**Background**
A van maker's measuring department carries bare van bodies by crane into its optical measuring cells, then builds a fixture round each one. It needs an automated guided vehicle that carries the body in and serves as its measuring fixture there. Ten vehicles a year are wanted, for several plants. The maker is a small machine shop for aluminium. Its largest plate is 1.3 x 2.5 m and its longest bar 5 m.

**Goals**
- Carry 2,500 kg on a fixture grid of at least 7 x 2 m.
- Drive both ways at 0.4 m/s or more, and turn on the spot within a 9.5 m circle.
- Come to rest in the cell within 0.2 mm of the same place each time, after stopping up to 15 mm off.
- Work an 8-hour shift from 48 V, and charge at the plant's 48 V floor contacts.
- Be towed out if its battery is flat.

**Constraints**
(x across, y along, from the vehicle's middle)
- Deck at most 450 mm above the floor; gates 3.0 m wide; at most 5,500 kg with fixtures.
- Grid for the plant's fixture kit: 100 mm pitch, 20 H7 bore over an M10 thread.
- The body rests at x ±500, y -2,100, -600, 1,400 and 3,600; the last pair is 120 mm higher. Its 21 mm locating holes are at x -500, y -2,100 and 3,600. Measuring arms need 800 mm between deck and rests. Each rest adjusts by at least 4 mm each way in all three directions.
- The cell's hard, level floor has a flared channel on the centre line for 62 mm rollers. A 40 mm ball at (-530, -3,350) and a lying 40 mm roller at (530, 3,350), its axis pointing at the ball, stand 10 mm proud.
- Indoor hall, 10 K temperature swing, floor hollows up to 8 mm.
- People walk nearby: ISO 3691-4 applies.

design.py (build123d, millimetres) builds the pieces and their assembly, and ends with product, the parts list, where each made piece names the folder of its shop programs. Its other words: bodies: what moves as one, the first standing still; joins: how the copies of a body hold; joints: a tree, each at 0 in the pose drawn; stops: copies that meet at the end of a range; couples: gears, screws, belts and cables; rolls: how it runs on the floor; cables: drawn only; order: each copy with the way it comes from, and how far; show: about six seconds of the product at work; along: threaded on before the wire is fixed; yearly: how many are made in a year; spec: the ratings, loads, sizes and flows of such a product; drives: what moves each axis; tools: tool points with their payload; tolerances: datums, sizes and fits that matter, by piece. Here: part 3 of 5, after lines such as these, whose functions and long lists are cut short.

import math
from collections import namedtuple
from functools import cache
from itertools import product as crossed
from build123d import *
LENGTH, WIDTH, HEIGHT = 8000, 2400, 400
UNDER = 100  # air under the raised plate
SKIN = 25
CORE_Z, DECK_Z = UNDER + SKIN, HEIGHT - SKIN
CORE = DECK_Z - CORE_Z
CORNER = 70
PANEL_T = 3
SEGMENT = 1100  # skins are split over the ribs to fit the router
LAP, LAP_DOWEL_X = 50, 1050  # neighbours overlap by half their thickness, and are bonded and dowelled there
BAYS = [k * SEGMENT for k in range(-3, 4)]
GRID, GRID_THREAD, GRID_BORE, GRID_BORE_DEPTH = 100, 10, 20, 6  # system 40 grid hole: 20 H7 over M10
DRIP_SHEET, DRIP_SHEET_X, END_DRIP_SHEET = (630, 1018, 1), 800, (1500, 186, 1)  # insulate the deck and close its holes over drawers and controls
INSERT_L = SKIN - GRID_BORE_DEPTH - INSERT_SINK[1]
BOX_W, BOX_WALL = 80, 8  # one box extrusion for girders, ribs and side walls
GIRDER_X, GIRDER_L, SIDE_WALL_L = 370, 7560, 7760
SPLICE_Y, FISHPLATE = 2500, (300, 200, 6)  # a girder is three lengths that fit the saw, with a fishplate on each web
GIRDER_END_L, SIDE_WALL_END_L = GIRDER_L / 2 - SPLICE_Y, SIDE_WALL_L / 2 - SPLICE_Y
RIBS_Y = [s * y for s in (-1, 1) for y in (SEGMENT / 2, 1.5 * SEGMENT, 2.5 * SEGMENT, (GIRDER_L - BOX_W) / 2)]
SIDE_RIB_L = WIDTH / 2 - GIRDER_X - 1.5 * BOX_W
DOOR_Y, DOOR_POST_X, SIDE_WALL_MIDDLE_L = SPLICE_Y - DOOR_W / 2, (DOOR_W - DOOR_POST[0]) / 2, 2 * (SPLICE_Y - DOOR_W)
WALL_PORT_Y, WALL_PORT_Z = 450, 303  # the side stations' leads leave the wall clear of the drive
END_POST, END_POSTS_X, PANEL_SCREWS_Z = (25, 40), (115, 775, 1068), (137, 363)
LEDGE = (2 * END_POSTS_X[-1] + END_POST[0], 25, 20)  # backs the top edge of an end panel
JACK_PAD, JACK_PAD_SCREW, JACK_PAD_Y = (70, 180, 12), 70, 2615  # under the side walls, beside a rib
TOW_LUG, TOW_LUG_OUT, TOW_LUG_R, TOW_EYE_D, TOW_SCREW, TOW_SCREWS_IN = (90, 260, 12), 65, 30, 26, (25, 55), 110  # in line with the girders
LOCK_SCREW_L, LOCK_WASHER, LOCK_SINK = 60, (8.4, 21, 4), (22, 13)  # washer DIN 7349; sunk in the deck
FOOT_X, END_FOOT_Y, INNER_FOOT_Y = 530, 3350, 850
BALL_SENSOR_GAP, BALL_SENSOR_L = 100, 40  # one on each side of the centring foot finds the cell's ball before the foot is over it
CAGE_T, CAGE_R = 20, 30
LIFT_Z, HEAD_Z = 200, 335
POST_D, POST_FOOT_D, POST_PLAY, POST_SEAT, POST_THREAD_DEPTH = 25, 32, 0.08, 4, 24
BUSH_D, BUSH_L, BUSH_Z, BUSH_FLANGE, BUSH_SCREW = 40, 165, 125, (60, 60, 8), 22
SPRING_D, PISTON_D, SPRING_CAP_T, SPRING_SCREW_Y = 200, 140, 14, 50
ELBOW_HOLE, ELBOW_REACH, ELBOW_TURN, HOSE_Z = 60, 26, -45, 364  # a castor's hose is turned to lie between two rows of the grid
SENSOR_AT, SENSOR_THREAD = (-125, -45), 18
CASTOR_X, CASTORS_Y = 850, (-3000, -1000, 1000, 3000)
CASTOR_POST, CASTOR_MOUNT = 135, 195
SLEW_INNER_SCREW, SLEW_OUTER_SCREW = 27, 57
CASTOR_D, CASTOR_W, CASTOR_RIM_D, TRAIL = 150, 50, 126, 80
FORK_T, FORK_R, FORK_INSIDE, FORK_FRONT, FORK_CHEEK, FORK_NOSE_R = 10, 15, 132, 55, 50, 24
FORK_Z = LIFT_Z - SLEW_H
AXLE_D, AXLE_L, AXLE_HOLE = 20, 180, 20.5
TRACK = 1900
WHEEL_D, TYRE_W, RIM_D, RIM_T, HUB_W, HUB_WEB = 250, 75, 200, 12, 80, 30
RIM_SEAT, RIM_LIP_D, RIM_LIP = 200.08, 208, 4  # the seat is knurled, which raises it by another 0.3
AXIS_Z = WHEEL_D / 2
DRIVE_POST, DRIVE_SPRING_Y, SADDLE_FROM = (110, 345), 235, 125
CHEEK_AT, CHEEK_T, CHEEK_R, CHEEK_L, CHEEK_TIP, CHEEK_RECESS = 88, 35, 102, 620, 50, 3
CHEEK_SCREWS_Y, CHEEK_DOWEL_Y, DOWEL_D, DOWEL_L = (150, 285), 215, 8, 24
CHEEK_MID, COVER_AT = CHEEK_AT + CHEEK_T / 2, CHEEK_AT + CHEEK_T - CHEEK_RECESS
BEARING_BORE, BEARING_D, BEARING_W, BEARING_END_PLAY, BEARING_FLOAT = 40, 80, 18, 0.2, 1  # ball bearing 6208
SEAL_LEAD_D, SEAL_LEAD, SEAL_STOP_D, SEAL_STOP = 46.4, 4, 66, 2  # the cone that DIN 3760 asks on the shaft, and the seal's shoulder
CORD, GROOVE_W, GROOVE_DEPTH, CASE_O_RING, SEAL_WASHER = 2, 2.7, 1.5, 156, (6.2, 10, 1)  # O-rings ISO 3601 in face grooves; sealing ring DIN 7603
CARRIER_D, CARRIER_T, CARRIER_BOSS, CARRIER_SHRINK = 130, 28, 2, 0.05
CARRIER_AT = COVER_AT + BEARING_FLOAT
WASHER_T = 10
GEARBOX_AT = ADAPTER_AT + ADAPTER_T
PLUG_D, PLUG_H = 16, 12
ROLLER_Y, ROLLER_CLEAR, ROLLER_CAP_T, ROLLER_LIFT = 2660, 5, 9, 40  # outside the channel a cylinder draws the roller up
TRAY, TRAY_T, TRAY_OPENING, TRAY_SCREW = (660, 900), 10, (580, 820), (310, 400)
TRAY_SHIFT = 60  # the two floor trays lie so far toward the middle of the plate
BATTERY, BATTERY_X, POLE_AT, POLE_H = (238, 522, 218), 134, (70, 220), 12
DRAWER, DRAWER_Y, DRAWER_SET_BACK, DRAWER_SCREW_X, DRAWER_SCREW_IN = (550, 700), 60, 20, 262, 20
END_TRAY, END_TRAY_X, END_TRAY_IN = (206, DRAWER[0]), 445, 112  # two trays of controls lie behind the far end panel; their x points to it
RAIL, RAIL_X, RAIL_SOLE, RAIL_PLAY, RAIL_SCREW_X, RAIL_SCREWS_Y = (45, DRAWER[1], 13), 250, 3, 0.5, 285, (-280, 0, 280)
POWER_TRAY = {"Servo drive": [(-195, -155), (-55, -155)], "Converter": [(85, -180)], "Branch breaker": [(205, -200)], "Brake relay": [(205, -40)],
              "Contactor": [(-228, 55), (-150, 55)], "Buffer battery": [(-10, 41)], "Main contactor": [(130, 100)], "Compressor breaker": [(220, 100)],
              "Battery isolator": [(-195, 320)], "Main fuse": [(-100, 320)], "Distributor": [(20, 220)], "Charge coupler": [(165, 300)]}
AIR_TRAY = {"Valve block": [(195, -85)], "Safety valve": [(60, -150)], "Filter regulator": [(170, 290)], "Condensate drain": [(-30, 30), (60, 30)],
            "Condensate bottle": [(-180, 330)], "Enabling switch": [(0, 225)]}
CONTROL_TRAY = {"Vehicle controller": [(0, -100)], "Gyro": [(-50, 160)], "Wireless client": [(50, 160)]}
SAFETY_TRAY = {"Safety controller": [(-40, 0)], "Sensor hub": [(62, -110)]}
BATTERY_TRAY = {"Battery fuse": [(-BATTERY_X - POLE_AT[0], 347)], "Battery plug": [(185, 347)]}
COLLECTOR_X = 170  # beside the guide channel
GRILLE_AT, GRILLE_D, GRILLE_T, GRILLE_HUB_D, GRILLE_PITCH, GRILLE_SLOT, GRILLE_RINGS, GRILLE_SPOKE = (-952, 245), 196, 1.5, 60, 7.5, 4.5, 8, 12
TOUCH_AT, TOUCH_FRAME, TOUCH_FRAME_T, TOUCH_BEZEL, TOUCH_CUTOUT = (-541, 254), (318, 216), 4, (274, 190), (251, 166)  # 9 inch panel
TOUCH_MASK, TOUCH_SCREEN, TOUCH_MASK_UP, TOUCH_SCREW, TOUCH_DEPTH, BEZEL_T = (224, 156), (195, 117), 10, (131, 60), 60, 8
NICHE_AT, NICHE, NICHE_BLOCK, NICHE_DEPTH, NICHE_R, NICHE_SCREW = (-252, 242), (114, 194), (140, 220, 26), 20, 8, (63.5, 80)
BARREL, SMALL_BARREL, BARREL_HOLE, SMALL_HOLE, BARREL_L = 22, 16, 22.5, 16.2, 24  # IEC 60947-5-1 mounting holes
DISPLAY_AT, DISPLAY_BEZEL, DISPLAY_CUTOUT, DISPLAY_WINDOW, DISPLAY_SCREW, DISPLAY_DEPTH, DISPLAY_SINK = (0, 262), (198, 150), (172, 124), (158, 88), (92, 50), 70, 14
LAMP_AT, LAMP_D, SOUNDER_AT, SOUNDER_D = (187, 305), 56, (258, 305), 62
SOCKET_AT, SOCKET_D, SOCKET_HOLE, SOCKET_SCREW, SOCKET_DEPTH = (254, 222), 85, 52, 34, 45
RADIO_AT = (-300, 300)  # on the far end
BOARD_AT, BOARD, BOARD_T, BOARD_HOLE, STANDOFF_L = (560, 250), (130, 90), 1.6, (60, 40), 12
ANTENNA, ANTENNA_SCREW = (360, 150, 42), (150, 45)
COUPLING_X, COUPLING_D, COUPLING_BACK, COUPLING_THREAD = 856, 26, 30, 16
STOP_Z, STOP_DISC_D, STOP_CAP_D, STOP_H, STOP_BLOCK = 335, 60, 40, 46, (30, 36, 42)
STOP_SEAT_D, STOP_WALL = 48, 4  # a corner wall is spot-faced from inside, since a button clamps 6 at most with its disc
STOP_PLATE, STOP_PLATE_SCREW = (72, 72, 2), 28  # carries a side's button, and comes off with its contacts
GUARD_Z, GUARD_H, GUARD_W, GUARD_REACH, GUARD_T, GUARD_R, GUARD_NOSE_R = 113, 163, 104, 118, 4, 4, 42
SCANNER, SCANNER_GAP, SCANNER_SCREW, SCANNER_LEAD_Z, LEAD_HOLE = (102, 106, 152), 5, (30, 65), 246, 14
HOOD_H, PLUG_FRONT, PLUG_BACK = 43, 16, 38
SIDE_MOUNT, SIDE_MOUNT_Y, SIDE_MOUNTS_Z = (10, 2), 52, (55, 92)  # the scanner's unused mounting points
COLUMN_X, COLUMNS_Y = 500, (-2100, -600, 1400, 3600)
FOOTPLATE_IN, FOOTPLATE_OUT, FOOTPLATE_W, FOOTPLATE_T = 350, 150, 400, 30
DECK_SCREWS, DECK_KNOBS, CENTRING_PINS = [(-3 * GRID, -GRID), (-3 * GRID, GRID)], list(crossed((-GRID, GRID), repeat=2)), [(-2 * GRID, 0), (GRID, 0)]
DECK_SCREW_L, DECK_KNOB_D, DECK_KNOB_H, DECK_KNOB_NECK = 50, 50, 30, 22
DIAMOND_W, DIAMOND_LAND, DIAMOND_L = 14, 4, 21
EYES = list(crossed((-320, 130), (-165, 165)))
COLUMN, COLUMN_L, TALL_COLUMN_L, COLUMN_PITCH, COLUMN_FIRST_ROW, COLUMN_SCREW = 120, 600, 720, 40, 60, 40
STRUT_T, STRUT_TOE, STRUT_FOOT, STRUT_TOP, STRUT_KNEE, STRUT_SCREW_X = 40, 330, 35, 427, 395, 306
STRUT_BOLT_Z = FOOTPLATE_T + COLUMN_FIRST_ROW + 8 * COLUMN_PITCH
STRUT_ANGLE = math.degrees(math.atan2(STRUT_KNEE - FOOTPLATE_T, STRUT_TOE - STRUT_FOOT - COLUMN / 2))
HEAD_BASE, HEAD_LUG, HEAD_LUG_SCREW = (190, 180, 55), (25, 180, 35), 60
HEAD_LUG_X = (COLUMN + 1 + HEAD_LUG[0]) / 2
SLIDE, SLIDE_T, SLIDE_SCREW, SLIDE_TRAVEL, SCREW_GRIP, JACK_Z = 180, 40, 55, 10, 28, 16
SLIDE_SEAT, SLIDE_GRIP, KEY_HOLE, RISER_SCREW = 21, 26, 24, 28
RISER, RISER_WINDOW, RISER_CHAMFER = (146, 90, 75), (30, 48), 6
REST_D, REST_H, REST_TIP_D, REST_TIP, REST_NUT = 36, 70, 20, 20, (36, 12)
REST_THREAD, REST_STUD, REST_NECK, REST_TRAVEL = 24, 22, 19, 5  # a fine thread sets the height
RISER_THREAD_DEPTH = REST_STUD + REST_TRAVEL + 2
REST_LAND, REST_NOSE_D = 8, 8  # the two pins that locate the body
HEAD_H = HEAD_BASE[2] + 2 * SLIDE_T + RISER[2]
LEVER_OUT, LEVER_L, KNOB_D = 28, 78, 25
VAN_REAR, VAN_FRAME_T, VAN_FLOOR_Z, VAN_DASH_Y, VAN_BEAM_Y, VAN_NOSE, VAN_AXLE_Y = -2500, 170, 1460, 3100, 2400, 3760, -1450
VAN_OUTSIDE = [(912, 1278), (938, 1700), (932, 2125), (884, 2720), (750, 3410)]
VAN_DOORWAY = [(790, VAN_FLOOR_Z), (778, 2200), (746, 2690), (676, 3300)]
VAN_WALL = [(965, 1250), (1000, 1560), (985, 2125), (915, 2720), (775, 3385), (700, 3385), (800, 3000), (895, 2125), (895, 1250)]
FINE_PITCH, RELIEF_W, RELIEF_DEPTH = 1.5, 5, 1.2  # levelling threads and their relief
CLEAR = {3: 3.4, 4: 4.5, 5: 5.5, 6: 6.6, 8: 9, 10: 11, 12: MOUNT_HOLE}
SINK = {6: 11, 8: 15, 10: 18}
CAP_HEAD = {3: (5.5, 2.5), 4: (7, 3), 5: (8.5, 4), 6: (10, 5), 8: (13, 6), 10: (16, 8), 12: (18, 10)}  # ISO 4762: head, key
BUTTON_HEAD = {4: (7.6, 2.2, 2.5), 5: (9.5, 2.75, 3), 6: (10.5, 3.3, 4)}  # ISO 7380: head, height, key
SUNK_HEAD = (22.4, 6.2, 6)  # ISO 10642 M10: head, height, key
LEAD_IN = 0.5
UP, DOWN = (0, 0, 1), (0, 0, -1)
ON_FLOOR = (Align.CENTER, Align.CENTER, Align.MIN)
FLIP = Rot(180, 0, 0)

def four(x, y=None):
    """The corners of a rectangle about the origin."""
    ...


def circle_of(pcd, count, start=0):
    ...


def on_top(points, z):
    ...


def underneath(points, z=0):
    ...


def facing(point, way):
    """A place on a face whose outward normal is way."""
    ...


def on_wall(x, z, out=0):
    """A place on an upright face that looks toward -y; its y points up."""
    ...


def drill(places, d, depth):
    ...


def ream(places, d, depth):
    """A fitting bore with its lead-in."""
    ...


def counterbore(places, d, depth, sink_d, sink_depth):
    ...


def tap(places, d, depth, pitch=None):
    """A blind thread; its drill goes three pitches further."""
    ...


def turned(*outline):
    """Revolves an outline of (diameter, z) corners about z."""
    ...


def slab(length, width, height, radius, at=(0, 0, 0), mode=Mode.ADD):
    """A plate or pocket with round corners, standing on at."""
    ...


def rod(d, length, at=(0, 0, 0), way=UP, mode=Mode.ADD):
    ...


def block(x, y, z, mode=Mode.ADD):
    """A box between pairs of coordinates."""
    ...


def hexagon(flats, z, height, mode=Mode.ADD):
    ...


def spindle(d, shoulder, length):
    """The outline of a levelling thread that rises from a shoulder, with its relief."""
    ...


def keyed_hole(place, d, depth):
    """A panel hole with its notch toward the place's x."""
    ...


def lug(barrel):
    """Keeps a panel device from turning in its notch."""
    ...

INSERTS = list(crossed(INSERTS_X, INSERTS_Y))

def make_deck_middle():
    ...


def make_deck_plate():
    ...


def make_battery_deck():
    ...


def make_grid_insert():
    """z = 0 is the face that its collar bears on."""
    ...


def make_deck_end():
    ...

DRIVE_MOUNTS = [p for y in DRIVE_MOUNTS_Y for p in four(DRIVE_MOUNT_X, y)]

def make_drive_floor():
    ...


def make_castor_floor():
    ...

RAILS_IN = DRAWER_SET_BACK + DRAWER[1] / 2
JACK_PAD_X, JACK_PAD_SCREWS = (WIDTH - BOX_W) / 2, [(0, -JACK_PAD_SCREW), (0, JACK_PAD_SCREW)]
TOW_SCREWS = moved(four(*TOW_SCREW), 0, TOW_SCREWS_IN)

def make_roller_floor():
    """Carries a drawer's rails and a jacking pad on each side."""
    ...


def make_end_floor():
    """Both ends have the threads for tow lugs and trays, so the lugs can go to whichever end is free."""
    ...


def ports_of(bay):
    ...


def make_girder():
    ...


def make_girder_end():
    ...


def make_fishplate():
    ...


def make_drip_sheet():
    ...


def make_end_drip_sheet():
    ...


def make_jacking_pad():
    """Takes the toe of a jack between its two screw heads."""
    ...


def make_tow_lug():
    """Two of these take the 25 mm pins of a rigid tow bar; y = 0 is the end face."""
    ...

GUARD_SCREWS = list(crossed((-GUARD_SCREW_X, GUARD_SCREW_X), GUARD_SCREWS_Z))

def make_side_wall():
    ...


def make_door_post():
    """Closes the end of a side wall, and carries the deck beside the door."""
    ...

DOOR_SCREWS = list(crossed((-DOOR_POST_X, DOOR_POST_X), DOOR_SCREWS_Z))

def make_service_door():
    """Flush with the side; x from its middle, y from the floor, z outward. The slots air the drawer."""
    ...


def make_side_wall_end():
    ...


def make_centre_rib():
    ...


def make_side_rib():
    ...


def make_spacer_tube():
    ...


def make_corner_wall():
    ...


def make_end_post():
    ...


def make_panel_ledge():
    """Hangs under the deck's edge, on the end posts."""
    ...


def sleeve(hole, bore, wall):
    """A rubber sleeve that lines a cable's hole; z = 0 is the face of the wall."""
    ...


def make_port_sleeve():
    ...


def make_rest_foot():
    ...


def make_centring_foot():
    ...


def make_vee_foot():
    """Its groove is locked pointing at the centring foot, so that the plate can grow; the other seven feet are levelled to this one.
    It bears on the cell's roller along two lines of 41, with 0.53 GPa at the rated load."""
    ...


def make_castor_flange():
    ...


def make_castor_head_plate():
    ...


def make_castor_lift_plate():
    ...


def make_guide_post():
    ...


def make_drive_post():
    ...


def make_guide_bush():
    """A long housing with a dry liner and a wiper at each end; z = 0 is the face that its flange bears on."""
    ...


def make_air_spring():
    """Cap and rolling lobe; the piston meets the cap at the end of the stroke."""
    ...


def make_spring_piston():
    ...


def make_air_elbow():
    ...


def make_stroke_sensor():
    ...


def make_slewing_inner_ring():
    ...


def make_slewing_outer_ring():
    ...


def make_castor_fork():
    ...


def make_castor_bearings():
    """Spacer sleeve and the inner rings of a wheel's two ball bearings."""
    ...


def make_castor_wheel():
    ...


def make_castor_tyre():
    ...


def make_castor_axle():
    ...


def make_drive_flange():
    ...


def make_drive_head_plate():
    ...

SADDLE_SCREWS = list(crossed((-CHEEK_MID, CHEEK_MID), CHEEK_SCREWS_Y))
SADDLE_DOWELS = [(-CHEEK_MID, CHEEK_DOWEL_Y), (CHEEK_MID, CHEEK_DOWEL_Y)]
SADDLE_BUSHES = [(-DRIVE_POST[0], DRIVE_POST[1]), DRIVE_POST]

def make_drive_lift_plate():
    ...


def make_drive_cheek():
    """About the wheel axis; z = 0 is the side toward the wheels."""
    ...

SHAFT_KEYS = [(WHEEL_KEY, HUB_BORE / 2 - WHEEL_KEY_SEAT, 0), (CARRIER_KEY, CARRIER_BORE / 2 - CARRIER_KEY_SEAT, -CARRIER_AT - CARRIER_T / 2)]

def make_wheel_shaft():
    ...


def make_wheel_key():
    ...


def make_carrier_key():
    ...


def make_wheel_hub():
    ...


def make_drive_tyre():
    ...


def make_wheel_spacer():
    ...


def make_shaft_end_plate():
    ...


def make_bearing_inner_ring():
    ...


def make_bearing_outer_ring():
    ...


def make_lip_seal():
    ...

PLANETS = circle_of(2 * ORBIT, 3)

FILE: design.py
def make_status_display():
    with BuildPart() as display:
        slab(*DISPLAY_BEZEL, BEZEL_T, 6)
        slab(DISPLAY_CUTOUT[0] - 2, DISPLAY_CUTOUT[1] - 2, DISPLAY_DEPTH, 4, (0, 0, -DISPLAY_DEPTH))
        rod(PLUG_D, PLUG_H, (0, 0, -DISPLAY_DEPTH), DOWN)
        slab(DISPLAY_BEZEL[0], 6, 14, 2, (0, DISPLAY_BEZEL[1] / 2 - 10, BEZEL_T))  # shade
        slab(DISPLAY_BEZEL[0] - 10, 18, 6, 5, (0, 16 - DISPLAY_BEZEL[1] / 2, BEZEL_T))
        slab(*DISPLAY_WINDOW, DISPLAY_SINK, 4, (0, 0, BEZEL_T - DISPLAY_SINK), Mode.SUBTRACT)
        drill(underneath(four(*DISPLAY_SCREW)), 4, BEZEL_T - 1.6)
    return display.part


def make_display_window():
    with BuildPart() as window:
        slab(*DISPLAY_WINDOW, 6, 4)
    return window.part


def make_charging_socket():
    with BuildPart() as socket:
        turned((0, -SOCKET_DEPTH), (SOCKET_HOLE - 1, -SOCKET_DEPTH), (SOCKET_HOLE - 1, 0), (SOCKET_D, 0), (SOCKET_D, BEZEL_T), (SOCKET_D - 14, BEZEL_T), (SOCKET_D - 14, 16), (SOCKET_D - 22, 20), (0, 20))
        slab(30, 12, 18, 3, (0, SOCKET_D / 2 - 10, 0))  # hinge of the cap
        slab(16, 14, 4, 3, (0, 8 - SOCKET_D / 2, 14))
        drill(underneath(circle_of(2 * SOCKET_SCREW, 2)), 4, BEZEL_T - 1.6)
    return socket.part


def make_io_board():
    with BuildPart() as board:
        Box(*BOARD, BOARD_T, align=ON_FLOOR)
        drill(underneath(four(*BOARD_HOLE)), 3.2, BOARD_T)
    return board.part


def make_standoff():
    with BuildPart() as standoff:
        rod(4.29, STANDOFF_L)
        drill([Pos(0, 0, STANDOFF_L)], 3, STANDOFF_L - 3)
    return standoff.part


def make_transponder_antenna():
    with BuildPart() as antenna:
        slab(*ANTENNA, 6)
        rod(PLUG_D, SKIN + PLUG_H, (0, 0, ANTENNA[2]))
        counterbore(underneath(four(*ANTENNA_SCREW)), CLEAR[8], ANTENNA[2], SINK[8], ANTENNA[2] - 20)
    return antenna.part


def make_air_coupling():
    """Takes shop air under the edge of the plate, to lift it while the compressors are off."""
    with BuildPart() as coupling:
        turned((0, SKIN), (COUPLING_THREAD, SKIN), (COUPLING_THREAD, 0), (22, 0), (22, -COUPLING_D + 2), (0, -COUPLING_D + 2))
        rod(COUPLING_D - 2, COUPLING_BACK - 12, (0, -12, -COUPLING_D / 2), (0, -1, 0))
        rod(16, 14, (0, 0, -COUPLING_D / 2), (0, -1, 0))
        rod(10, 12, (0, -COUPLING_BACK, -COUPLING_D / 2), (0, 1, 0), Mode.SUBTRACT)
    return coupling.part


def make_ball_sensor():
    """Looks down at the cell's floor, and switches where it sees anything else; z = 0 is the underside of the plate."""
    with BuildPart() as sensor:
        turned((0, SKIN), (SENSOR_THREAD, SKIN), (SENSOR_THREAD, 0), (22, 0), (22, -BALL_SENSOR_L), (0, -BALL_SENSOR_L))
        hexagon(24, -8, 8)
    return sensor.part


# ======== Scanners and stop buttons
def make_stop_button():
    with BuildPart() as button:
        turned((0, -BARREL_L), (BARREL, -BARREL_L), (BARREL, 2), (30, 2), (30, 20), (STOP_CAP_D, 26), (STOP_CAP_D, STOP_H), (0, STOP_H))
        fillet(edges().group_by(Axis.Z)[-1], 9)
        lug(BARREL)
    return button.part


def make_stop_disc():
    with BuildPart() as disc:
        rod(STOP_DISC_D, 2)
        keyed_hole(Pos(0, 0, 2), BARREL_HOLE, 2)
    return disc.part


def make_stop_plate():
    with BuildPart() as plate:
        slab(*STOP_PLATE, 4)
        keyed_hole(Pos(0, 0, STOP_PLATE[2]), BARREL_HOLE, STOP_PLATE[2])
        drill(underneath(four(STOP_PLATE_SCREW)), CLEAR[4], STOP_PLATE[2])
    return plate.part


def make_contact_block():
    with BuildPart() as contacts:
        slab(*STOP_BLOCK, 4)
        drill([FLIP], BARREL, BARREL_L)
    return contacts.part


def guard_plan():
    """Roof and sole of the guard from above; the wall lies at y = 0."""
    with BuildSketch() as plan:
        with Locations((0, -GUARD_REACH / 2)):
            Rectangle(GUARD_W, GUARD_REACH)
        fillet(vertices().group_by(Axis.Y)[0], GUARD_NOSE_R)
    return plan.sketch


SCANNER_SCREWS = [(s * SCANNER_SCREW[0], -SCANNER_SCREW[1]) for s in (-1, 1)]


def make_scanner_guard():
    plan = guard_plan()
    with BuildPart() as guard:
        with BuildSketch(Plane.YZ):
            with Locations((-GUARD_REACH, GUARD_H / 2)):
                RectangleRounded(2 * GUARD_REACH, GUARD_H, GUARD_R + GUARD_T)
                RectangleRounded(2 * (GUARD_REACH - GUARD_T), GUARD_H - 2 * GUARD_T, GUARD_R, mode=Mode.SUBTRACT)
        extrude(amount=GUARD_W, both=True)
        extrude(plan, GUARD_H, UP, mode=Mode.INTERSECT)
        drill([on_wall(x, z - GUARD_Z, GUARD_T) for x, z in GUARD_SCREWS], CLEAR[6], GUARD_T)
        drill([on_wall(0, SCANNER_LEAD_Z - GUARD_Z, GUARD_T)], LEAD_HOLE, GUARD_T)
        drill(on_top(SCANNER_SCREWS, GUARD_H), CLEAR[5], GUARD_T)
    return guard.part


def make_lead_grommet():
    return sleeve(LEAD_HOLE, 7, GUARD_T + BOX_WALL)


SCANNER_BACK = -GUARD_T - SCANNER_GAP
SCANNER_EYE = SCANNER_BACK - SCANNER[1] + SCANNER[0] / 2


def scanner_shell(side):
    """The scanner's plan, hanging from z = 0, trimmed to a side view of (y, z) corners."""
    with BuildSketch() as plan:
        with Locations((0, SCANNER_BACK - SCANNER[1] / 2)):
            Rectangle(SCANNER[0], SCANNER[1])
        fillet(vertices().group_by(Axis.Y)[0], SCANNER[0] / 2 - 6)
        fillet(vertices().group_by(Axis.Y)[-1], 5)
    extrude(plan.sketch, SCANNER[2], DOWN)
    with BuildSketch(Plane.YZ) as view:
        Polygon(*side, align=None)
    extrude(view.sketch, SCANNER[0], both=True, mode=Mode.INTERSECT)


def make_scanner_plug():
    with BuildPart() as plug:
        scanner_shell([(0, 0), (-GUARD_REACH, 0), (-GUARD_REACH, -PLUG_FRONT), (0, -PLUG_BACK)])
        drill(on_top(SCANNER_SCREWS, 0), 5, 11)
    return plug.part


def make_laser_scanner():
    low = HOOD_H - SCANNER[2]
    with BuildPart() as body:
        scanner_shell([(0, -PLUG_BACK), (-GUARD_REACH, -PLUG_FRONT), (-GUARD_REACH, low), (-45, low), (-25, low + 12), (0, low + 12)])
        slab(34, 8, 22, 2, (0, SCANNER_BACK - SCANNER[1] - 2, low + 30), Mode.SUBTRACT)  # display
        drill([facing((s * SCANNER[0] / 2, -SIDE_MOUNT_Y, -z), (s, 0, 0)) for s in (-1, 1) for z in SIDE_MOUNTS_Z], *SIDE_MOUNT)
    return body.part


def make_scanner_window():
    low = HOOD_H - SCANNER[2]
    with BuildPart() as hood:
        turned((0, low), (66, low), (66, low - 4), (72, low - 4), (92, 5 - SCANNER[2]), (96, 5 - SCANNER[2]), (96, -SCANNER[2]), (0, -SCANNER[2]))
    return hood.part


# ======== Fixture columns
def make_footplate():
    with BuildPart() as plate:
        slab(FOOTPLATE_IN + FOOTPLATE_OUT, FOOTPLATE_W, FOOTPLATE_T, 4, ((FOOTPLATE_OUT - FOOTPLATE_IN) / 2, 0, 0))
        drill(underneath(DECK_SCREWS + DECK_KNOBS), CLEAR[10], FOOTPLATE_T)
        ream(underneath(CENTRING_PINS), GRID_BORE, FOOTPLATE_T)
        drill(underneath(EYES), 12, FOOTPLATE_T)
        counterbore(underneath(four(COLUMN_SCREW)), CLEAR[10], FOOTPLATE_T, SINK[10], 11)
        counterbore(underneath([(-STRUT_SCREW_X, 0)]), CLEAR[8], FOOTPLATE_T, SINK[8], 11)
    return plate.part


CENTRING_DIAMETERS = (round(GRID_BORE - 0.1, 2), round(GRID_BORE + 0.04, 2))


def make_centring_pin():
    (slip, tight), nose = CENTRING_DIAMETERS, 1 - GRID_BORE_DEPTH
    with BuildPart() as pin:
        turned((0, nose), (slip - 2, nose), (slip, nose + 1), (slip, 0), (tight, LEAD_IN), (tight, FOOTPLATE_T), (GRID_BORE - 2, FOOTPLATE_T + 1.5), (0, FOOTPLATE_T + 1.5))
    return pin.part


DIAMOND = [(s * x, s * y) for s in (-1, 1) for x, y in ((DIAMOND_LAND / 2, -DIAMOND_L / 2), (DIAMOND_W / 2, 0), (DIAMOND_LAND / 2, DIAMOND_L / 2))]


def diamond_flats(z, length):
    """Four flats leave two narrow lands, which look along y."""
    with BuildSketch(Plane.XY.offset(z)) as waste:
        Circle(GRID_BORE)
        Polygon(*DIAMOND, align=None, mode=Mode.SUBTRACT)
    extrude(waste.sketch, length, UP, mode=Mode.SUBTRACT)


def make_diamond_pin():
    """It only keeps the footplate from turning about the round pin."""
    with BuildPart() as pin:
        add(make_centring_pin())
        diamond_flats(-GRID_BORE_DEPTH, GRID_BORE_DEPTH + 1)
    return pin.part


def make_deck_knob():
    with BuildPart() as knob:
        turned((0, -DECK_SCREW_L), (GRID_THREAD, -DECK_SCREW_L), (GRID_THREAD, 0), (DECK_KNOB_NECK, 0), (DECK_KNOB_NECK, DECK_KNOB_H / 2), (DECK_KNOB_D, DECK_KNOB_H - 10),
               (DECK_KNOB_D, DECK_KNOB_H), (0, DECK_KNOB_H))
        fillet(edges().group_by(Axis.Z)[-1], 5)
        hexagon(8, DECK_KNOB_H - 8, 8, Mode.SUBTRACT)
    return knob.part


def make_eye_bolt():
    with BuildPart() as eye:
        turned((0, -20), (12, -20), (12, 0), (30, 0), (30, 4), (16, 12), (0, 12))
        with Locations(on_wall(0, 27)):
            Torus(21, 5.5)
    return eye.part


def column_holes(length):
    return list(crossed((-COLUMN_PITCH, 0, COLUMN_PITCH), range(COLUMN_FIRST_ROW, length - COLUMN_FIRST_ROW + 1, COLUMN_PITCH)))


def column(length):
    with BuildPart() as bar:
        Box(COLUMN, COLUMN, length, align=ON_FLOOR)
        for turn in (0, 90):
            drill([Rot(0, 0, turn) * on_wall(x, z, COLUMN / 2) for x, z in column_holes(length)], GRID_BORE, COLUMN)
        tap(underneath(four(COLUMN_SCREW)) + on_top(four(COLUMN_SCREW), length), 10, 25)
    return bar.part


def make_column():
    return column(COLUMN_L)


def make_tall_column():
    return column(TALL_COLUMN_L)


STRUT_PLACE = Pos(-STRUT_TOE, STRUT_T / 2, FOOTPLATE_T) * Rot(90, 0, 0) * Rot(0, 0, STRUT_ANGLE)


def make_strut():
    """Lies along its own x, as the bar that it is cut from."""
    own = STRUT_PLACE.inverse()
    crown = (STRUT_TOP - FOOTPLATE_T) / math.tan(math.radians(STRUT_ANGLE)) - STRUT_TOE
    corners = [(-STRUT_TOE, FOOTPLATE_T), (STRUT_FOOT - STRUT_TOE, FOOTPLATE_T), (-COLUMN / 2, STRUT_KNEE), (-COLUMN / 2, STRUT_TOP), (crown, STRUT_TOP)]
    with BuildPart() as strut:
        with BuildSketch():
            Polygon(*(tuple((own * Pos(x, 0, z)).position)[:2] for x, z in corners), align=None)
        extrude(amount=STRUT_T)
        tap([own * facing((-STRUT_SCREW_X, 0, FOOTPLATE_T), DOWN)], 8, 14)
        tap([own * facing((-COLUMN / 2, 0, STRUT_BOLT_Z), (1, 0, 0))], 8, 13)
    return strut.part


def make_connecting_bolt():
    with BuildPart() as bolt:
        turned((0, 5), (26, 5), (28, 4), (28, 0), (GRID_BORE - 0.2, 0), (GRID_BORE - 0.2, 1 - COLUMN), (8, 1 - COLUMN), (8, -COLUMN - 11), (0, -COLUMN - 11))
        hexagon(8, -2, 7, Mode.SUBTRACT)
    return bolt.part


def make_head_base():
    height = HEAD_BASE[2]
    with BuildPart() as base:
        Box(*HEAD_BASE, align=ON_FLOOR)
        counterbore(on_top(four(COLUMN_SCREW), height), CLEAR[10], height, SINK[10], height - SCREW_GRIP)
        tap(on_top(circle_of(2 * SLIDE_SCREW, 2), height), 10, 22)
        tap(underneath(four(HEAD_LUG_X, HEAD_LUG_SCREW)), 8, 18)
    return base.part


def make_head_lug():
    """Two of these, under a head, straddle the column."""
    with BuildPart() as lug:
        Box(*HEAD_LUG, align=ON_FLOOR)
        drill(underneath(circle_of(2 * HEAD_LUG_SCREW, 2, 90)), CLEAR[8], HEAD_LUG[2])
    return lug.part


def slide_blank():
    """Two slides, crossed, set the rest pin in x and y; two opposed jack screws move each either way, against the shanks of its clamp screws."""
    slab(SLIDE, SLIDE, SLIDE_T, 3)
    for width, floor in ((CLEAR[10], 0), (SLIDE_SEAT, SLIDE_GRIP)):
        with BuildSketch(Plane.XY.offset(floor)) as slots:
            with Locations(*circle_of(2 * SLIDE_SCREW, 2)):
                SlotCenterToCenter(SLIDE_TRAVEL, width)
        extrude(slots.sketch, SLIDE_T, mode=Mode.SUBTRACT)
    drill([facing((s * SLIDE / 2, 0, JACK_Z), (s, 0, 0)) for s in (-1, 1)], 10, SLIDE / 2 - SLIDE_SCREW)


def make_lower_slide():
    with BuildPart() as slide:
        slide_blank()
        tap(on_top(circle_of(2 * SLIDE_SCREW, 2, 90), SLIDE_T), 10, 22)
    return slide.part

def make_upper_slide():
    """A key reaches the lower slide's clamp screws through this slide and the riser."""
    with BuildPart() as slide:
        slide_blank()
        drill(underneath(circle_of(2 * SLIDE_SCREW, 2, 90)), KEY_HOLE, SLIDE_T)
        tap(on_top(circle_of(2 * RISER_SCREW, 2), SLIDE_T), 10, 22)
    return slide.part


def make_head_riser():
    length, width, height = RISER
    with BuildPart() as riser:
        Box(*RISER, align=ON_FLOOR)
        chamfer(edges().group_by(Axis.Z)[-1].filter_by(Axis.Y), RISER_CHAMFER)
        drill([on_wall(s * RISER_WINDOW[0], RISER_WINDOW[1], width / 2) for s in (-1, 1)], GRID_BORE, width)
        drill(underneath(circle_of(2 * SLIDE_SCREW, 2)), KEY_HOLE, height)
        counterbore(on_top(circle_of(2 * RISER_SCREW, 2, 90), height), CLEAR[10], height, SINK[10], height - SCREW_GRIP)
        tap([Pos(0, 0, height)], REST_THREAD, RISER_THREAD_DEPTH, FINE_PITCH)
    return riser.part


def rest(*top):
    """Screwed up or down to the body's height, and locked by its nut."""
    stud = [(d, -z) for d, z in spindle(REST_THREAD, -REST_NECK, REST_NECK + REST_STUD)]
    with BuildPart() as pin:
        turned(*stud[::-1], (REST_D, REST_NECK), (REST_D, REST_H), *top)
        drill([on_wall(0, (REST_NECK + REST_H) / 2, REST_D / 2)], 8, REST_D)  # for a tommy bar
    return pin.part


def make_rest_pad():
    """Six of the eight rests are flat, and only carry the body."""
    return rest((0, REST_H))


def make_rest_pin():
    """The one pin that locates the body both ways."""
    return rest((REST_TIP_D, REST_H), (REST_TIP_D, REST_H + REST_LAND), (REST_NOSE_D, REST_H + REST_TIP), (0, REST_H + REST_TIP))


def make_diamond_rest_pin():
    """Locates the body's other end across only, and leaves its hole 1.7 each way along. It is set by half turns, and the other seven rests are set to it."""
    with BuildPart() as pin:
        add(make_rest_pin())
        diamond_flats(REST_H, REST_TIP)
    return pin.part


JACK_L = SLIDE / 2 - SLIDE_SCREW - 5


def make_jack_lever():
    with BuildPart() as lever:
        turned((0, -JACK_L), (10, -JACK_L), (10, LEVER_OUT - 12), (24, LEVER_OUT - 12), (24, LEVER_OUT + 8), (0, LEVER_OUT + 8))
        rod(9, LEVER_L, (0, 0, LEVER_OUT), (1, 0, 0))
        with Locations((LEVER_L, 0, LEVER_OUT)):
            Sphere(KNOB_D / 2)
    return lever.part


def make_jack_screw():
    with BuildPart() as screw:
        rod(10, JACK_L, way=DOWN)
        hexagon(5, -5, 5, Mode.SUBTRACT)
    return screw.part


# ======== The load: a van body without its roof
COLUMN_LENGTHS = [COLUMN_L, COLUMN_L, COLUMN_L, TALL_COLUMN_L]
RESTS_Z = [HEIGHT + FOOTPLATE_T + length + HEAD_H + REST_H for length in COLUMN_LENGTHS]


def both_sides(half):
    return [*half, *((-x, z) for x, z in half[::-1])]


def make_van_body():
    frame_end, sill = VAN_REAR + VAN_FRAME_T, VAN_FLOOR_Z - 40
    with BuildPart() as van:
        for s in (-1, 1):  # side walls
            with BuildSketch(Plane.XZ.offset(-frame_end)):
                Polygon(*((s * x, z) for x, z in VAN_WALL[::s]), align=None)
            extrude(amount=VAN_DASH_Y + 60 - frame_end, dir=(0, 1, 0))
        with BuildSketch(Plane.YZ):  # windscreen line, cab doors
            Polygon((VAN_BEAM_Y - 200, 3400), (VAN_BEAM_Y + 120, 3080), (VAN_DASH_Y + 70, 2330), (VAN_DASH_Y + 70, 3400), align=None)
            Polygon((1640, 1520), (2600, 1520), (2900, 2000), (2900, 2380), (2330, 3000), (1640, 3000), align=None)
            fillet(vertices().filter_by_position(Axis.X, 1600, 2950).filter_by_position(Axis.Y, 1500, 3010), 70)
        extrude(amount=WIDTH, both=True, mode=Mode.SUBTRACT)
        with BuildSketch(Plane.YZ):  # sliding door
            with Locations((790, 2340)):
                RectangleRounded(1300, 1700, 90)
        extrude(amount=-WIDTH, mode=Mode.SUBTRACT)
        with BuildPart(mode=Mode.SUBTRACT):  # inner pressings
            for s, bays in ((-1, (-1850, -1050, -250)), (1, (-1850, -1050, -250, 500, 1200))):
                with BuildSketch(Plane.YZ):
                    for z, height in ((2020, 240), (2600, 640)):
                        with Locations(*((y, z) for y in bays)):
                            RectangleRounded(560, height, 60)
                extrude(amount=s * WIDTH)
            with BuildSketch(Plane.XZ):
                Polygon(*both_sides([(x - 20, z) for x, z in VAN_WALL[:5]]), align=None)
            extrude(amount=LENGTH / 2, both=True, mode=Mode.INTERSECT)
        block((-900, 900), (frame_end, VAN_DASH_Y), (sill, VAN_FLOOR_Z))
        for s in (-1, 1):
            for y, z in ((VAN_AXLE_Y, 1340), (VAN_DASH_Y - 30, 1660)):  # wheel houses
                rod(940, 250, (s * 670, y, z), (s, 0, 0))
                rod(900, 400, (s * 690, y, z), (s, 0, 0), Mode.SUBTRACT)
            block((s * 600, s * 1100), (VAN_REAR, VAN_DASH_Y - 600), (800, RESTS_Z[0] - 110), Mode.SUBTRACT)
            block((s * 600, s * 890), (VAN_REAR, VAN_NOSE), (800, sill), Mode.SUBTRACT)
            block((s * 690, s * 1100), (VAN_DASH_Y - 480, VAN_NOSE), (800, 1660), Mode.SUBTRACT)
            block((s * 600, s * 1100), (VAN_DASH_Y + 70, VAN_NOSE), (800, 1660), Mode.SUBTRACT)
            rail = (s * (COLUMN_X - 55), s * (COLUMN_X + 55))
            block(rail, (frame_end, VAN_BEAM_Y + 400), (RESTS_Z[0], sill))
            block(rail, (VAN_BEAM_Y + 300, VAN_NOSE), (RESTS_Z[-1], RESTS_Z[-1] + 130))
            for y in range(-1700, 2000, 600):  # stubs of the roof bows
                block((s * 640, s * 740), (y - 30, y + 30), (3360, 3395))
        for y in range(-1700, 2600, 700):  # cross members
            block((-COLUMN_X, COLUMN_X), (y - 40, y + 40), (sill - 70, sill))
        block((-840, 840), (VAN_BEAM_Y - 40, VAN_BEAM_Y + 60), (2985, 3090))
        block((-680, 680), (VAN_DASH_Y, VAN_DASH_Y + 40), (sill, 2200))
        block((-900, 900), (VAN_DASH_Y - 40, VAN_DASH_Y + 60), (2120, 2360))
        for x, z, d in ((-10, 2130, 150), (495, 2040, 75), (330, 2050, 40)):
            rod(d, 200, (x, VAN_DASH_Y - 60, z), (0, 1, 0), Mode.SUBTRACT)
        with BuildSketch(Plane.XZ.offset(-VAN_REAR)):  # rear door frame
            with BuildLine():
                Polyline(*both_sides(VAN_OUTSIDE[::-1]))
                ThreePointArc((-VAN_OUTSIDE[-1][0], VAN_OUTSIDE[-1][1]), (0, VAN_OUTSIDE[-1][1] + 37), VAN_OUTSIDE[-1])
            make_face()
            fillet(vertices().group_by(Axis.Y)[-1] + vertices().group_by(Axis.Y)[0], 55)
        extrude(amount=VAN_FRAME_T, dir=(0, 1, 0))
        for grow, depth in ((0, VAN_FRAME_T), (50, 35)):
            with BuildSketch(Plane.XZ.offset(-VAN_REAR)):
                Polygon(*both_sides([(x + grow, z + grow * (z > VAN_FLOOR_Z)) for x, z in VAN_DOORWAY]), align=None)
                fillet(vertices().group_by(Axis.Y)[-1] + vertices().group_by(Axis.Y)[0], 110)
            extrude(amount=depth, dir=(0, 1, 0), mode=Mode.SUBTRACT)
        with BuildSketch(Plane.XZ.offset(-VAN_REAR)):  # rail ends, lamp and hinge pockets
            for x, z, size in ((COLUMN_X + 10, 1375, (76, 66)), (884, 2020, (36, 66)), (884, 1940, (36, 30)), (880, 1690, (56, 76))):
                with Locations((-x, z), (x, z)):
                    RectangleRounded(*size, 8)
            with Locations((0, 1350)):
                RectangleRounded(800, 80, 30)
        extrude(amount=25, dir=(0, 1, 0), mode=Mode.SUBTRACT)
        drill([Pos(s * COLUMN_X, y, z) * FLIP for s in (-1, 1) for y, z in zip(COLUMNS_Y, RESTS_Z)], REST_TIP_D + 1, REST_TIP + 5)
    return van.part


# ======== Standard parts
@cache
def make_cap_screw(d, length):
    head, key = CAP_HEAD[d]
    with BuildPart() as screw:
        turned((0, -length), (d, -length), (d, 0), (head, 0), (head, d), (0, d))
        hexagon(key, 0.45 * d, d, Mode.SUBTRACT)
    return screw.part


@cache
def make_button_screw(d, length):
    head, height, key = BUTTON_HEAD[d]
    with BuildPart() as screw:
        turned((0, -length), (d, -length), (d, 0), (head, 0), (head, 0.15 * height), (0.85 * head, 0.5 * height), (0.5 * head, height), (0, height))
        hexagon(key, 0.35 * height, height, Mode.SUBTRACT)
    return screw.part


def make_lock_nut(d, flats, height, collar):
    with BuildPart() as nut:
        hexagon(flats, 0, height)
        rod(0.9 * flats, height + collar)
        drill([FLIP], d, height + collar)
    return nut.part


def make_sunk_screw(d, length):
    head, height, key = SUNK_HEAD
    with BuildPart() as screw:
        turned((0, -length), (d, -length), (d, -height), (head, 0), (0, 0))
        hexagon(key, -0.7 * height, height, Mode.SUBTRACT)
    return screw.part


def make_thin_nut(d, flats, height):
    with BuildPart() as nut:
        hexagon(flats, 0, height)
        drill([FLIP], d, height)
    return nut.part


def make_washer(bore, outside, thickness):
    with BuildPart() as washer:
        turned((bore, 0), (outside, 0), (outside, thickness), (bore, thickness))
    return washer.part


def make_o_ring(bore):
    with BuildPart() as ring:
        Torus((bore + CORD) / 2, CORD / 2)
    return ring.part


def make_dowel():
    with BuildPart() as dowel:
        rod(DOWEL_D, DOWEL_L)
        chamfer(edges().filter_by(GeomType.CIRCLE), 0.8)
    return dowel.part


# ======== Places
def each(frames, *places):
    return [frame * place for frame in frames for place in places]


def copies(piece, places):
    return [place * piece for place in places]


def up(z):
    return Pos(0, 0, z)


def outward(at):
    """On a drive's wheel axis, looking away from the vehicle's middle; x points up."""
    return Location(Plane((at, 0, AXIS_Z), x_dir=UP, z_dir=(1, 0, 0)))


def inward(at):
    """The same, at so far inboard and looking inboard."""
    return Location(Plane((-at, 0, AXIS_Z), x_dir=UP, z_dir=(-1, 0, 0)))


HALF_TURN = Rot(0, 0, 180)
TWICE = [Pos(), HALF_TURN]
SIDES = {-1: HALF_TURN, 1: Pos()}
ENDS = each(TWICE, Pos(0, -LENGTH / 2, 0))
FRONT, REAR = ENDS[:1], ENDS[1:]
CORNER_INSET = (CORNER - PANEL_T) / 2
CORNERS = [Pos(sx * (WIDTH / 2 - CORNER_INSET), sy * (LENGTH / 2 - PANEL_T - CORNER_INSET), 0) * Rot(0, 0, sx * (90 + 45 * sy)) for sx, sy in four(1)]
STATIONS = CORNERS + [Pos(s * WIDTH / 2, 0, 0) * Rot(0, 0, 90 * s) for s in SIDES]
STOP_SEATS = each(CORNERS, on_wall(0, STOP_Z) * Rot(0, 0, 90)) + each(STATIONS[4:], on_wall(0, STOP_Z, STOP_PLATE[2]) * Rot(0, 0, 90))
STOP_PLATES = each(STATIONS[4:], on_wall(0, STOP_Z) * Rot(0, 0, 90))
DOORS = [Pos(s * WIDTH / 2, end * DOOR_Y, 0) * Rot(0, 0, 90 * s) for s, end in ((-1, -1), (1, 1), (1, -1), (-1, 1))]  # batteries, batteries, power, air
DOOR_POSTS = each(DOORS, *(Pos(s * DOOR_POST_X, PANEL_T, CORE_Z) for s in SIDES))
FISHPLATES = [Location(Plane((x + s * BOX_W / 2, y, CORE_Z + CORE / 2), x_dir=(0, 1, 0), z_dir=(s, 0, 0))) for x, y in four(GIRDER_X, SPLICE_Y) for s in SIDES]
DRIP_SHEETS = on_top(four(DRIP_SHEET_X, BAYS[-2]), DECK_Z - DRIP_SHEET[2])
END_DRIP_PLACE = Pos(0, (GIRDER_L / 2 + LENGTH / 2 - PANEL_T - LEDGE[1]) / 2, DECK_Z - END_DRIP_SHEET[2])
BATTERY_DECKS = each(TWICE, Pos(0, BAYS[1], DECK_Z))
JACK_PADS = on_top(four(JACK_PAD_X, JACK_PAD_Y), UNDER - JACK_PAD[2])
TOW_LUGS = each(REAR, *(Pos(s * GIRDER_X, 0, UNDER - TOW_LUG[2]) for s in SIDES))
SEAMS = [bay + SEGMENT / 2 for bay in BAYS[:-1]]
LAP_DOWELS = [Pos(s * LAP_DOWEL_X, y, z + (SKIN - DOWEL_L) / 2) for z in (DECK_Z, UNDER) for y in SEAMS for s in SIDES]
SCANNERS = each(STATIONS, up(GUARD_Z + GUARD_H - GUARD_T))
CASTORS = [Pos(s * CASTOR_X, y, 0) * turn for s, turn in SIDES.items() for y in CASTORS_Y]
FORKS = [Pos(castor.position) for castor in CASTORS]
CASTOR_WHEELS = each(FORKS, *(facing((s * FORK_INSIDE / 4, -TRAIL, CASTOR_D / 2), (1, 0, 0)) for s in SIDES))
DRIVES = [Pos(s * TRACK / 2, 0, 0) * turn for s, turn in SIDES.items()]
SADDLES = each(DRIVES, *TWICE)
SPRINGS = CASTORS + each(DRIVES, Pos(0, DRIVE_SPRING_Y, 0), Pos(0, -DRIVE_SPRING_Y, 0))
CASTOR_POSTS, DRIVE_POSTS = each(CASTORS, *on_top(four(CASTOR_POST), 0)), each(SADDLES, *on_top(SADDLE_BUSHES, 0))
POSTS = CASTOR_POSTS + DRIVE_POSTS
SENSORS = each(CASTORS + SPRINGS[8::2], Pos(*SENSOR_AT, HEAD_Z + CAGE_T))
ELBOWS = each(CASTORS, up(HEAD_Z) * Rot(0, 0, ELBOW_TURN)) + each(SPRINGS[len(CASTORS):], up(HEAD_Z))
BUSHES = each(POSTS, up(LIFT_Z + CAGE_T))
GEARBOXES = each(DRIVES, inward(GEARBOX_AT))
CHEEKS = each(SADDLES, Location(Plane((CHEEK_AT, 0, AXIS_Z), x_dir=(0, 1, 0), z_dir=(1, 0, 0))))
BEARINGS = each(DRIVES, outward(COVER_AT - BEARING_W), inward(CARRIER_AT - BEARING_W))
PLANET_PINS = each(DRIVES, *(inward(CARRIER_AT + CARRIER_T) * Pos(x, y, 0) for x, y in PLANETS))
KEYS = [each(DRIVES, Pos(z, 0, AXIS_Z + floor)) for _, floor, z in SHAFT_KEYS]
TRAYS = RECEIVER_BAY, CHARGING_BAY = [Pos(0, s * (BAYS[-1] - TRAY_SHIFT), UNDER) for s in (1, -1)]
RAILS = each(each(DOORS, Pos(0, RAILS_IN, CORE_Z)), *TWICE)
DRAWERS = each(DOORS, Pos(0, RAILS_IN + DRAWER_Y, CORE_Z + RAIL_SOLE + TRAY_T) * HALF_TURN)
*BATTERY_BAYS, POWER_BAY, AIR_BAY = DRAWERS
END_TRAYS = SAFETY_BAY, CONTROL_BAY = [Pos(s * END_TRAY_X, LENGTH / 2 - END_TRAY_IN, CORE_Z + TRAY_T) * Rot(0, 0, 90) for s in SIDES]
BATTERIES = each(BATTERY_BAYS, Pos(-BATTERY_X, 0, 0), Pos(BATTERY_X, 0, 0))
LAYOUTS = [([POWER_BAY], POWER_TRAY), ([AIR_BAY], AIR_TRAY), ([CONTROL_BAY], CONTROL_TRAY), ([SAFETY_BAY], SAFETY_TRAY), (BATTERY_BAYS, BATTERY_TRAY)]
UNITS = {name: each(bays, *on_top(places, 0)) for bays, layout in LAYOUTS for name, places in layout.items()}
COLLECTOR_PLACE = CHARGING_BAY * Pos(COLLECTOR_X, 0, -TRAY_T) * FLIP
ANTENNAS = each(ENDS, Pos(0, ANTENNA[1] / 2, UNDER - ANTENNA[2]))
COUPLINGS = each(ENDS, Pos(COUPLING_X, COUPLING_BACK, UNDER))
ROLLERS = each(TWICE, Pos(0, -ROLLER_Y, 0))
BOARDS = each(ENDS, on_wall(*BOARD_AT, -STANDOFF_L) * Rot(0, 180, 0))
NICHE_FLOOR = ENDS[0] * on_wall(*NICHE_AT, -NICHE_DEPTH)
NICHE_BACK = NICHE_DEPTH - NICHE_BLOCK[2]
FEET = [Pos(s * FOOT_X, t * y, UNDER) for y in (END_FOOT_Y, INNER_FOOT_Y) for s, t in four(1)]
CENTRING_FOOT, VEE_FOOT, REST_FEET = FEET[0], FEET[3] * Rot(0, 0, -math.degrees(math.atan(FOOT_X / END_FOOT_Y))), FEET[1:3] + FEET[4:]
BALL_SENSORS = each([CENTRING_FOOT], Pos(0, -BALL_SENSOR_GAP, 0), Pos(0, BALL_SENSOR_GAP, 0))
TUBE_ROWS = {FOOT_X: (300, INNER_FOOT_Y, 1400, 3000, END_FOOT_Y), 680: (340,), CASTOR_X: (720, 1350, 3280, 3560)}
TUBES = [p for x, rows in TUBE_ROWS.items() for y in rows for p in four(x, y)]
COLUMNS = [Pos(s * COLUMN_X, y, HEIGHT) * turn for y in COLUMNS_Y for s, turn in SIDES.items()]
HEADS = [Pos(s * COLUMN_X, y, HEIGHT + FOOTPLATE_T + length) * turn for y, length in zip(COLUMNS_Y, COLUMN_LENGTHS) for s, turn in SIDES.items()]
HEAD_LUGS = each(HEADS, *on_top(circle_of(2 * HEAD_LUG_X, 2), -HEAD_LUG[2]))
SLIDES = each(HEADS, up(HEAD_BASE[2]), up(HEAD_BASE[2] + SLIDE_T) * Rot(0, 0, 90))
RISERS = each(HEADS, up(HEAD_BASE[2] + 2 * SLIDE_T))
RESTS = each(RISERS, up(RISER[2]))
ROUND_REST, DIAMOND_REST, FLAT_RESTS = RESTS[0], RESTS[6] * Rot(0, 0, 90), RESTS[1:6] + RESTS[7:]
JACK = Location(Plane((-SLIDE / 2, 0, JACK_Z), x_dir=UP, z_dir=(-1, 0, 0)))


def port_place(bay, y):
    """Where a girder's port lies along the plate; the girder ends at +y are turned round."""
    return bay + (-y if bay == BAYS[-1] else y)


def sleeves_in(x, bays):
    return [facing((x + s * BOX_W / 2, port_place(bay, y), z), (s, 0, 0)) for bay in bays for y, z in ports_of(bay) for s in SIDES]


SLEEVED = {**{f"Girder-{k + 1}": sleeves_in(s * GIRDER_X, BAYS[1:-1]) for k, s in enumerate(SIDES)},
           **{f"Girder end-{k + 1}": sleeves_in(-end * s * GIRDER_X, [end * BAYS[-1]]) for k, (end, s) in enumerate(four(1))},
           **{f"Side wall-{k + 1}": [facing((s * (WIDTH / 2 - BOX_W), y, WALL_PORT_Z), (-s, 0, 0)) for y in (-WALL_PORT_Y, WALL_PORT_Y)] for k, s in enumerate(SIDES)}}
SLEEVES = [(wall, place) for wall, places in SLEEVED.items() for place in places]


def on_panel(points, out=0):
    return [on_wall(x, z, out) for x, z in points]


def behind_panel(points, wall=PANEL_T):
    return [on_wall(x, z, -wall) * FLIP for x, z in points]


LAMPS, SOUNDERS, RADIOS = each(ENDS, on_wall(*LAMP_AT)), each(FRONT, on_wall(*SOUNDER_AT)), each(REAR, on_wall(*RADIO_AT))
STOP_BLOCKS = each(STOP_SEATS[:4], up(-STOP_WALL) * FLIP) + each(STOP_PLATES, FLIP)
TOUCH_PLACE, DISPLAY_PLACE, SOCKET_PLACE = ENDS[0] * on_wall(*TOUCH_AT, PANEL_T + TOUCH_FRAME_T), ENDS[0] * on_wall(*DISPLAY_AT), ENDS[0] * on_wall(*SOCKET_AT)
FANS = each(ENDS, on_wall(*GRILLE_AT, -PANEL_T))

if __name__ == "__main__":
    assembly = Compound(children=[
        up(DECK_Z) * make_deck_middle(),  # Deck middle-1
        *copies(make_deck_plate(), each(TWICE, Pos(0, BAYS[2], DECK_Z))),  # Deck plate
        *copies(make_battery_deck(), BATTERY_DECKS),  # Battery deck
        *copies(make_grid_insert(), each(BATTERY_DECKS, *on_top(INSERTS, INSERT_L))),  # Grid insert
        *copies(make_deck_end(), each(TWICE, Pos(0, BAYS[0], DECK_Z))),  # Deck end
        up(UNDER) * make_drive_floor(),  # Drive floor-1
        *copies(make_castor_floor(), each(TWICE, Pos(0, BAYS[2], UNDER))),  # Castor floor
        *copies(make_roller_floor(), each(TWICE, Pos(0, BAYS[1], UNDER))),  # Roller floor
        *copies(make_end_floor(), each(TWICE, Pos(0, BAYS[0], UNDER))),  # End floor
        *copies(make_dowel(), LAP_DOWELS),  # Lap dowel
        *copies(make_girder(), [Pos(s * GIRDER_X, 0, CORE_Z) for s in SIDES]),  # Girder
        *copies(make_girder_end(), each(TWICE, *(Pos(s * GIRDER_X, -SPLICE_Y - GIRDER_END_L / 2, CORE_Z) for s in SIDES))),  # Girder end
        *copies(make_fishplate(), FISHPLATES),  # Fishplate
        *copies(make_side_wall(), each(SIDES.values(), Pos((WIDTH - BOX_W) / 2, 0, CORE_Z))),  # Side wall
        *copies(make_side_wall_end(), each(TWICE, *(Pos(s * (WIDTH - BOX_W) / 2, -SPLICE_Y - SIDE_WALL_END_L / 2, CORE_Z) for s in SIDES))),  # Side wall end
        *copies(make_centre_rib(), [Pos(0, y, CORE_Z) * Rot(0, 0, 90) for y in RIBS_Y]),  # Centre rib
        *copies(make_side_rib(), [Pos(s * (GIRDER_X + (BOX_W + SIDE_RIB_L) / 2), y, CORE_Z) * Rot(0, 0, 90) for y in RIBS_Y for s in SIDES]),  # Side rib
        *copies(make_spacer_tube(), on_top(TUBES, CORE_Z)),  # Spacer tube
        *copies(make_corner_wall(), each(CORNERS, up(CORE_Z))),  # Corner wall
        *copies(make_end_post(), each(ENDS, *(Pos(s * x, PANEL_T, CORE_Z) for x in END_POSTS_X for s in SIDES))),  # End post
        *copies(make_panel_ledge(), each(ENDS, Pos(0, PANEL_T, DECK_Z))),  # Panel ledge
        *copies(make_drip_sheet(), DRIP_SHEETS),  # Drip sheet
        END_DRIP_PLACE * make_end_drip_sheet(),  # End drip sheet-1
        *copies(make_door_post(), DOOR_POSTS),  # Door post
        *copies(make_service_door(), each(DOORS, on_wall(0, 0, -PANEL_T))),  # Service door
        *copies(make_button_screw(5, 12), each(DOORS, *on_panel(DOOR_SCREWS))),  # Door screw
        *copies(make_port_sleeve(), [place for _, place in SLEEVES]),  # Port sleeve
        *copies(make_rest_foot(), REST_FEET),  # Rest foot
        CENTRING_FOOT * make_centring_foot(),  # Centring foot-1
        VEE_FOOT * make_vee_foot(),  # Vee foot-1
        *copies(make_washer(*LOCK_WASHER), each(FEET, up(HEIGHT - UNDER - LOCK_SINK[1]))),  # Foot lock washer
        *copies(make_cap_screw(8, LOCK_SCREW_L), each(FEET, up(HEIGHT - UNDER - LOCK_SINK[1] + LOCK_WASHER[2]))),  # Foot lock screw
        *copies(make_jacking_pad(), JACK_PADS),  # Jacking pad
        *copies(make_cap_screw(12, 35), each(JACK_PADS, *underneath(JACK_PAD_SCREWS))),  # Jacking pad screw
        *copies(make_tow_lug(), TOW_LUGS),  # Tow lug
        *copies(make_cap_screw(12, 35), each(TOW_LUGS, *underneath(TOW_SCREWS))),  # Tow lug screw

        *copies(make_castor_flange(), each(CASTORS, up(UNDER - CAGE_T))),  # Castor flange
        *copies(make_castor_lift_plate(), each(CASTORS, up(LIFT_Z))),  # Castor lift plate
        *copies(make_castor_head_plate(), each(CASTORS, up(HEAD_Z))),  # Castor head plate
        *copies(make_cap_screw(12, 40), each(CASTORS, *underneath(four(CASTOR_MOUNT), UNDER - CAGE_T))),  # Castor mount screw
        *copies(make_guide_post(), each(CASTOR_POSTS, up(UNDER - POST_SEAT))),  # Guide post
        *copies(make_drive_post(), each(DRIVE_POSTS, up(UNDER - POST_SEAT))),  # Drive post
        *copies(make_guide_bush(), BUSHES),  # Guide bush
        *copies(make_cap_screw(6, 25), each(BUSHES, *on_top(four(BUSH_SCREW), BUSH_FLANGE[2]))),  # Bush screw
        *copies(make_cap_screw(12, 35), each(POSTS, up(UNDER - CAGE_T) * FLIP)),  # Lower post screw
        *copies(make_cap_screw(12, 35), each(POSTS, up(HEAD_Z + CAGE_T))),  # Upper post screw
        *copies(make_air_spring(), each(SPRINGS, up(LIFT_Z + CAGE_T))),  # Air spring
        *copies(make_spring_piston(), each(SPRINGS, up(LIFT_Z + CAGE_T))),  # Air spring piston
        *copies(make_cap_screw(12, 40), each(SPRINGS, up(LIFT_Z) * FLIP)),  # Piston screw
        *copies(make_cap_screw(8, 30), each(SPRINGS, *on_top(circle_of(2 * SPRING_SCREW_Y, 2, 90), HEAD_Z + CAGE_T))),  # Air spring screw
        *copies(make_air_elbow(), ELBOWS),  # Air elbow
        *copies(make_stroke_sensor(), SENSORS),  # Stroke sensor
        *copies(make_slewing_outer_ring(), each(CASTORS, up(FORK_Z))),  # Slewing outer ring
        *copies(make_slewing_inner_ring(), each(FORKS, up(FORK_Z))),  # Slewing inner ring
        *copies(make_cap_screw(8, 30), each(CASTORS, *on_top(four(SLEW_OUTER_SCREW), LIFT_Z + CAGE_T / 2))),  # Slewing ring screw
        *copies(make_castor_fork(), each(FORKS, up(FORK_Z))),  # Castor fork
        *copies(make_cap_screw(8, 30), each(FORKS, *underneath(four(SLEW_INNER_SCREW), FORK_Z - FORK_T))),  # Fork screw, thread lock
        *copies(make_castor_wheel(), CASTOR_WHEELS),  # Castor wheel
        *copies(make_castor_tyre(), CASTOR_WHEELS),  # Castor tyre
        *copies(make_castor_bearings(), CASTOR_WHEELS),  # Castor wheel bearings
        *copies(make_castor_axle(), each(FORKS, facing((-FORK_INSIDE / 2 - FORK_T, -TRAIL, CASTOR_D / 2), (-1, 0, 0)))),  # Castor axle
        *copies(make_lock_nut(AXLE_D, 30, 18, 6), each(FORKS, facing((FORK_INSIDE / 2 + FORK_T, -TRAIL, CASTOR_D / 2), (1, 0, 0)))),  # Axle nut

        *copies(make_drive_flange(), each(DRIVES, up(UNDER - CAGE_T))),  # Drive flange
        *copies(make_drive_lift_plate(), each(SADDLES, up(LIFT_Z))),  # Drive lift plate
        *copies(make_drive_head_plate(), each(DRIVES, up(HEAD_Z))),  # Drive head plate
        *copies(make_cap_screw(12, 40), each(DRIVES, *underneath(DRIVE_MOUNTS, UNDER - CAGE_T))),  # Drive mount screw
        *copies(make_drive_cheek(), CHEEKS),  # Drive cheek
        *copies(make_cap_screw(12, 40), each(SADDLES, *on_top(SADDLE_SCREWS, LIFT_Z + CAGE_T))),  # Cheek screw
        *copies(make_dowel(), each(SADDLES, *on_top(SADDLE_DOWELS, LIFT_Z - DOWEL_L / 2))),  # Cheek dowel
        *copies(make_lip_seal(), each(CHEEKS, up(SEAL_STOP))),  # Lip seal
        *copies(make_o_ring(CASE_O_RING), each(CHEEKS, up(CHEEK_T - CHEEK_RECESS - GROOVE_DEPTH + CORD / 2))),  # Cheek O-ring
        *copies(make_bearing_outer_ring(), BEARINGS),  # Bearing outer ring
        *copies(make_bearing_inner_ring(), BEARINGS),  # Bearing inner ring
        *copies(make_wheel_shaft(), each(DRIVES, outward(0))),  # Wheel shaft
        *copies(make_wheel_key(), KEYS[0]),  # Wheel key
        *copies(make_carrier_key(), KEYS[1]),  # Carrier key
        *copies(make_wheel_hub(), each(DRIVES, inward(0), outward(0))),  # Wheel hub
        *copies(make_drive_tyre(), each(DRIVES, inward(RIM_LIP + TYRE_W / 2), outward(RIM_LIP + TYRE_W / 2))),  # Drive tyre

        *copies(make_wheel_spacer(), each(DRIVES, outward(HUB_WEB))),  # Wheel spacer
        *copies(make_shaft_end_plate(), each(DRIVES, outward(COVER_AT))),  # Shaft end plate
        *copies(make_cap_screw(12, 35), each(DRIVES, outward(COVER_AT + WASHER_T))),  # Shaft screw, thread lock
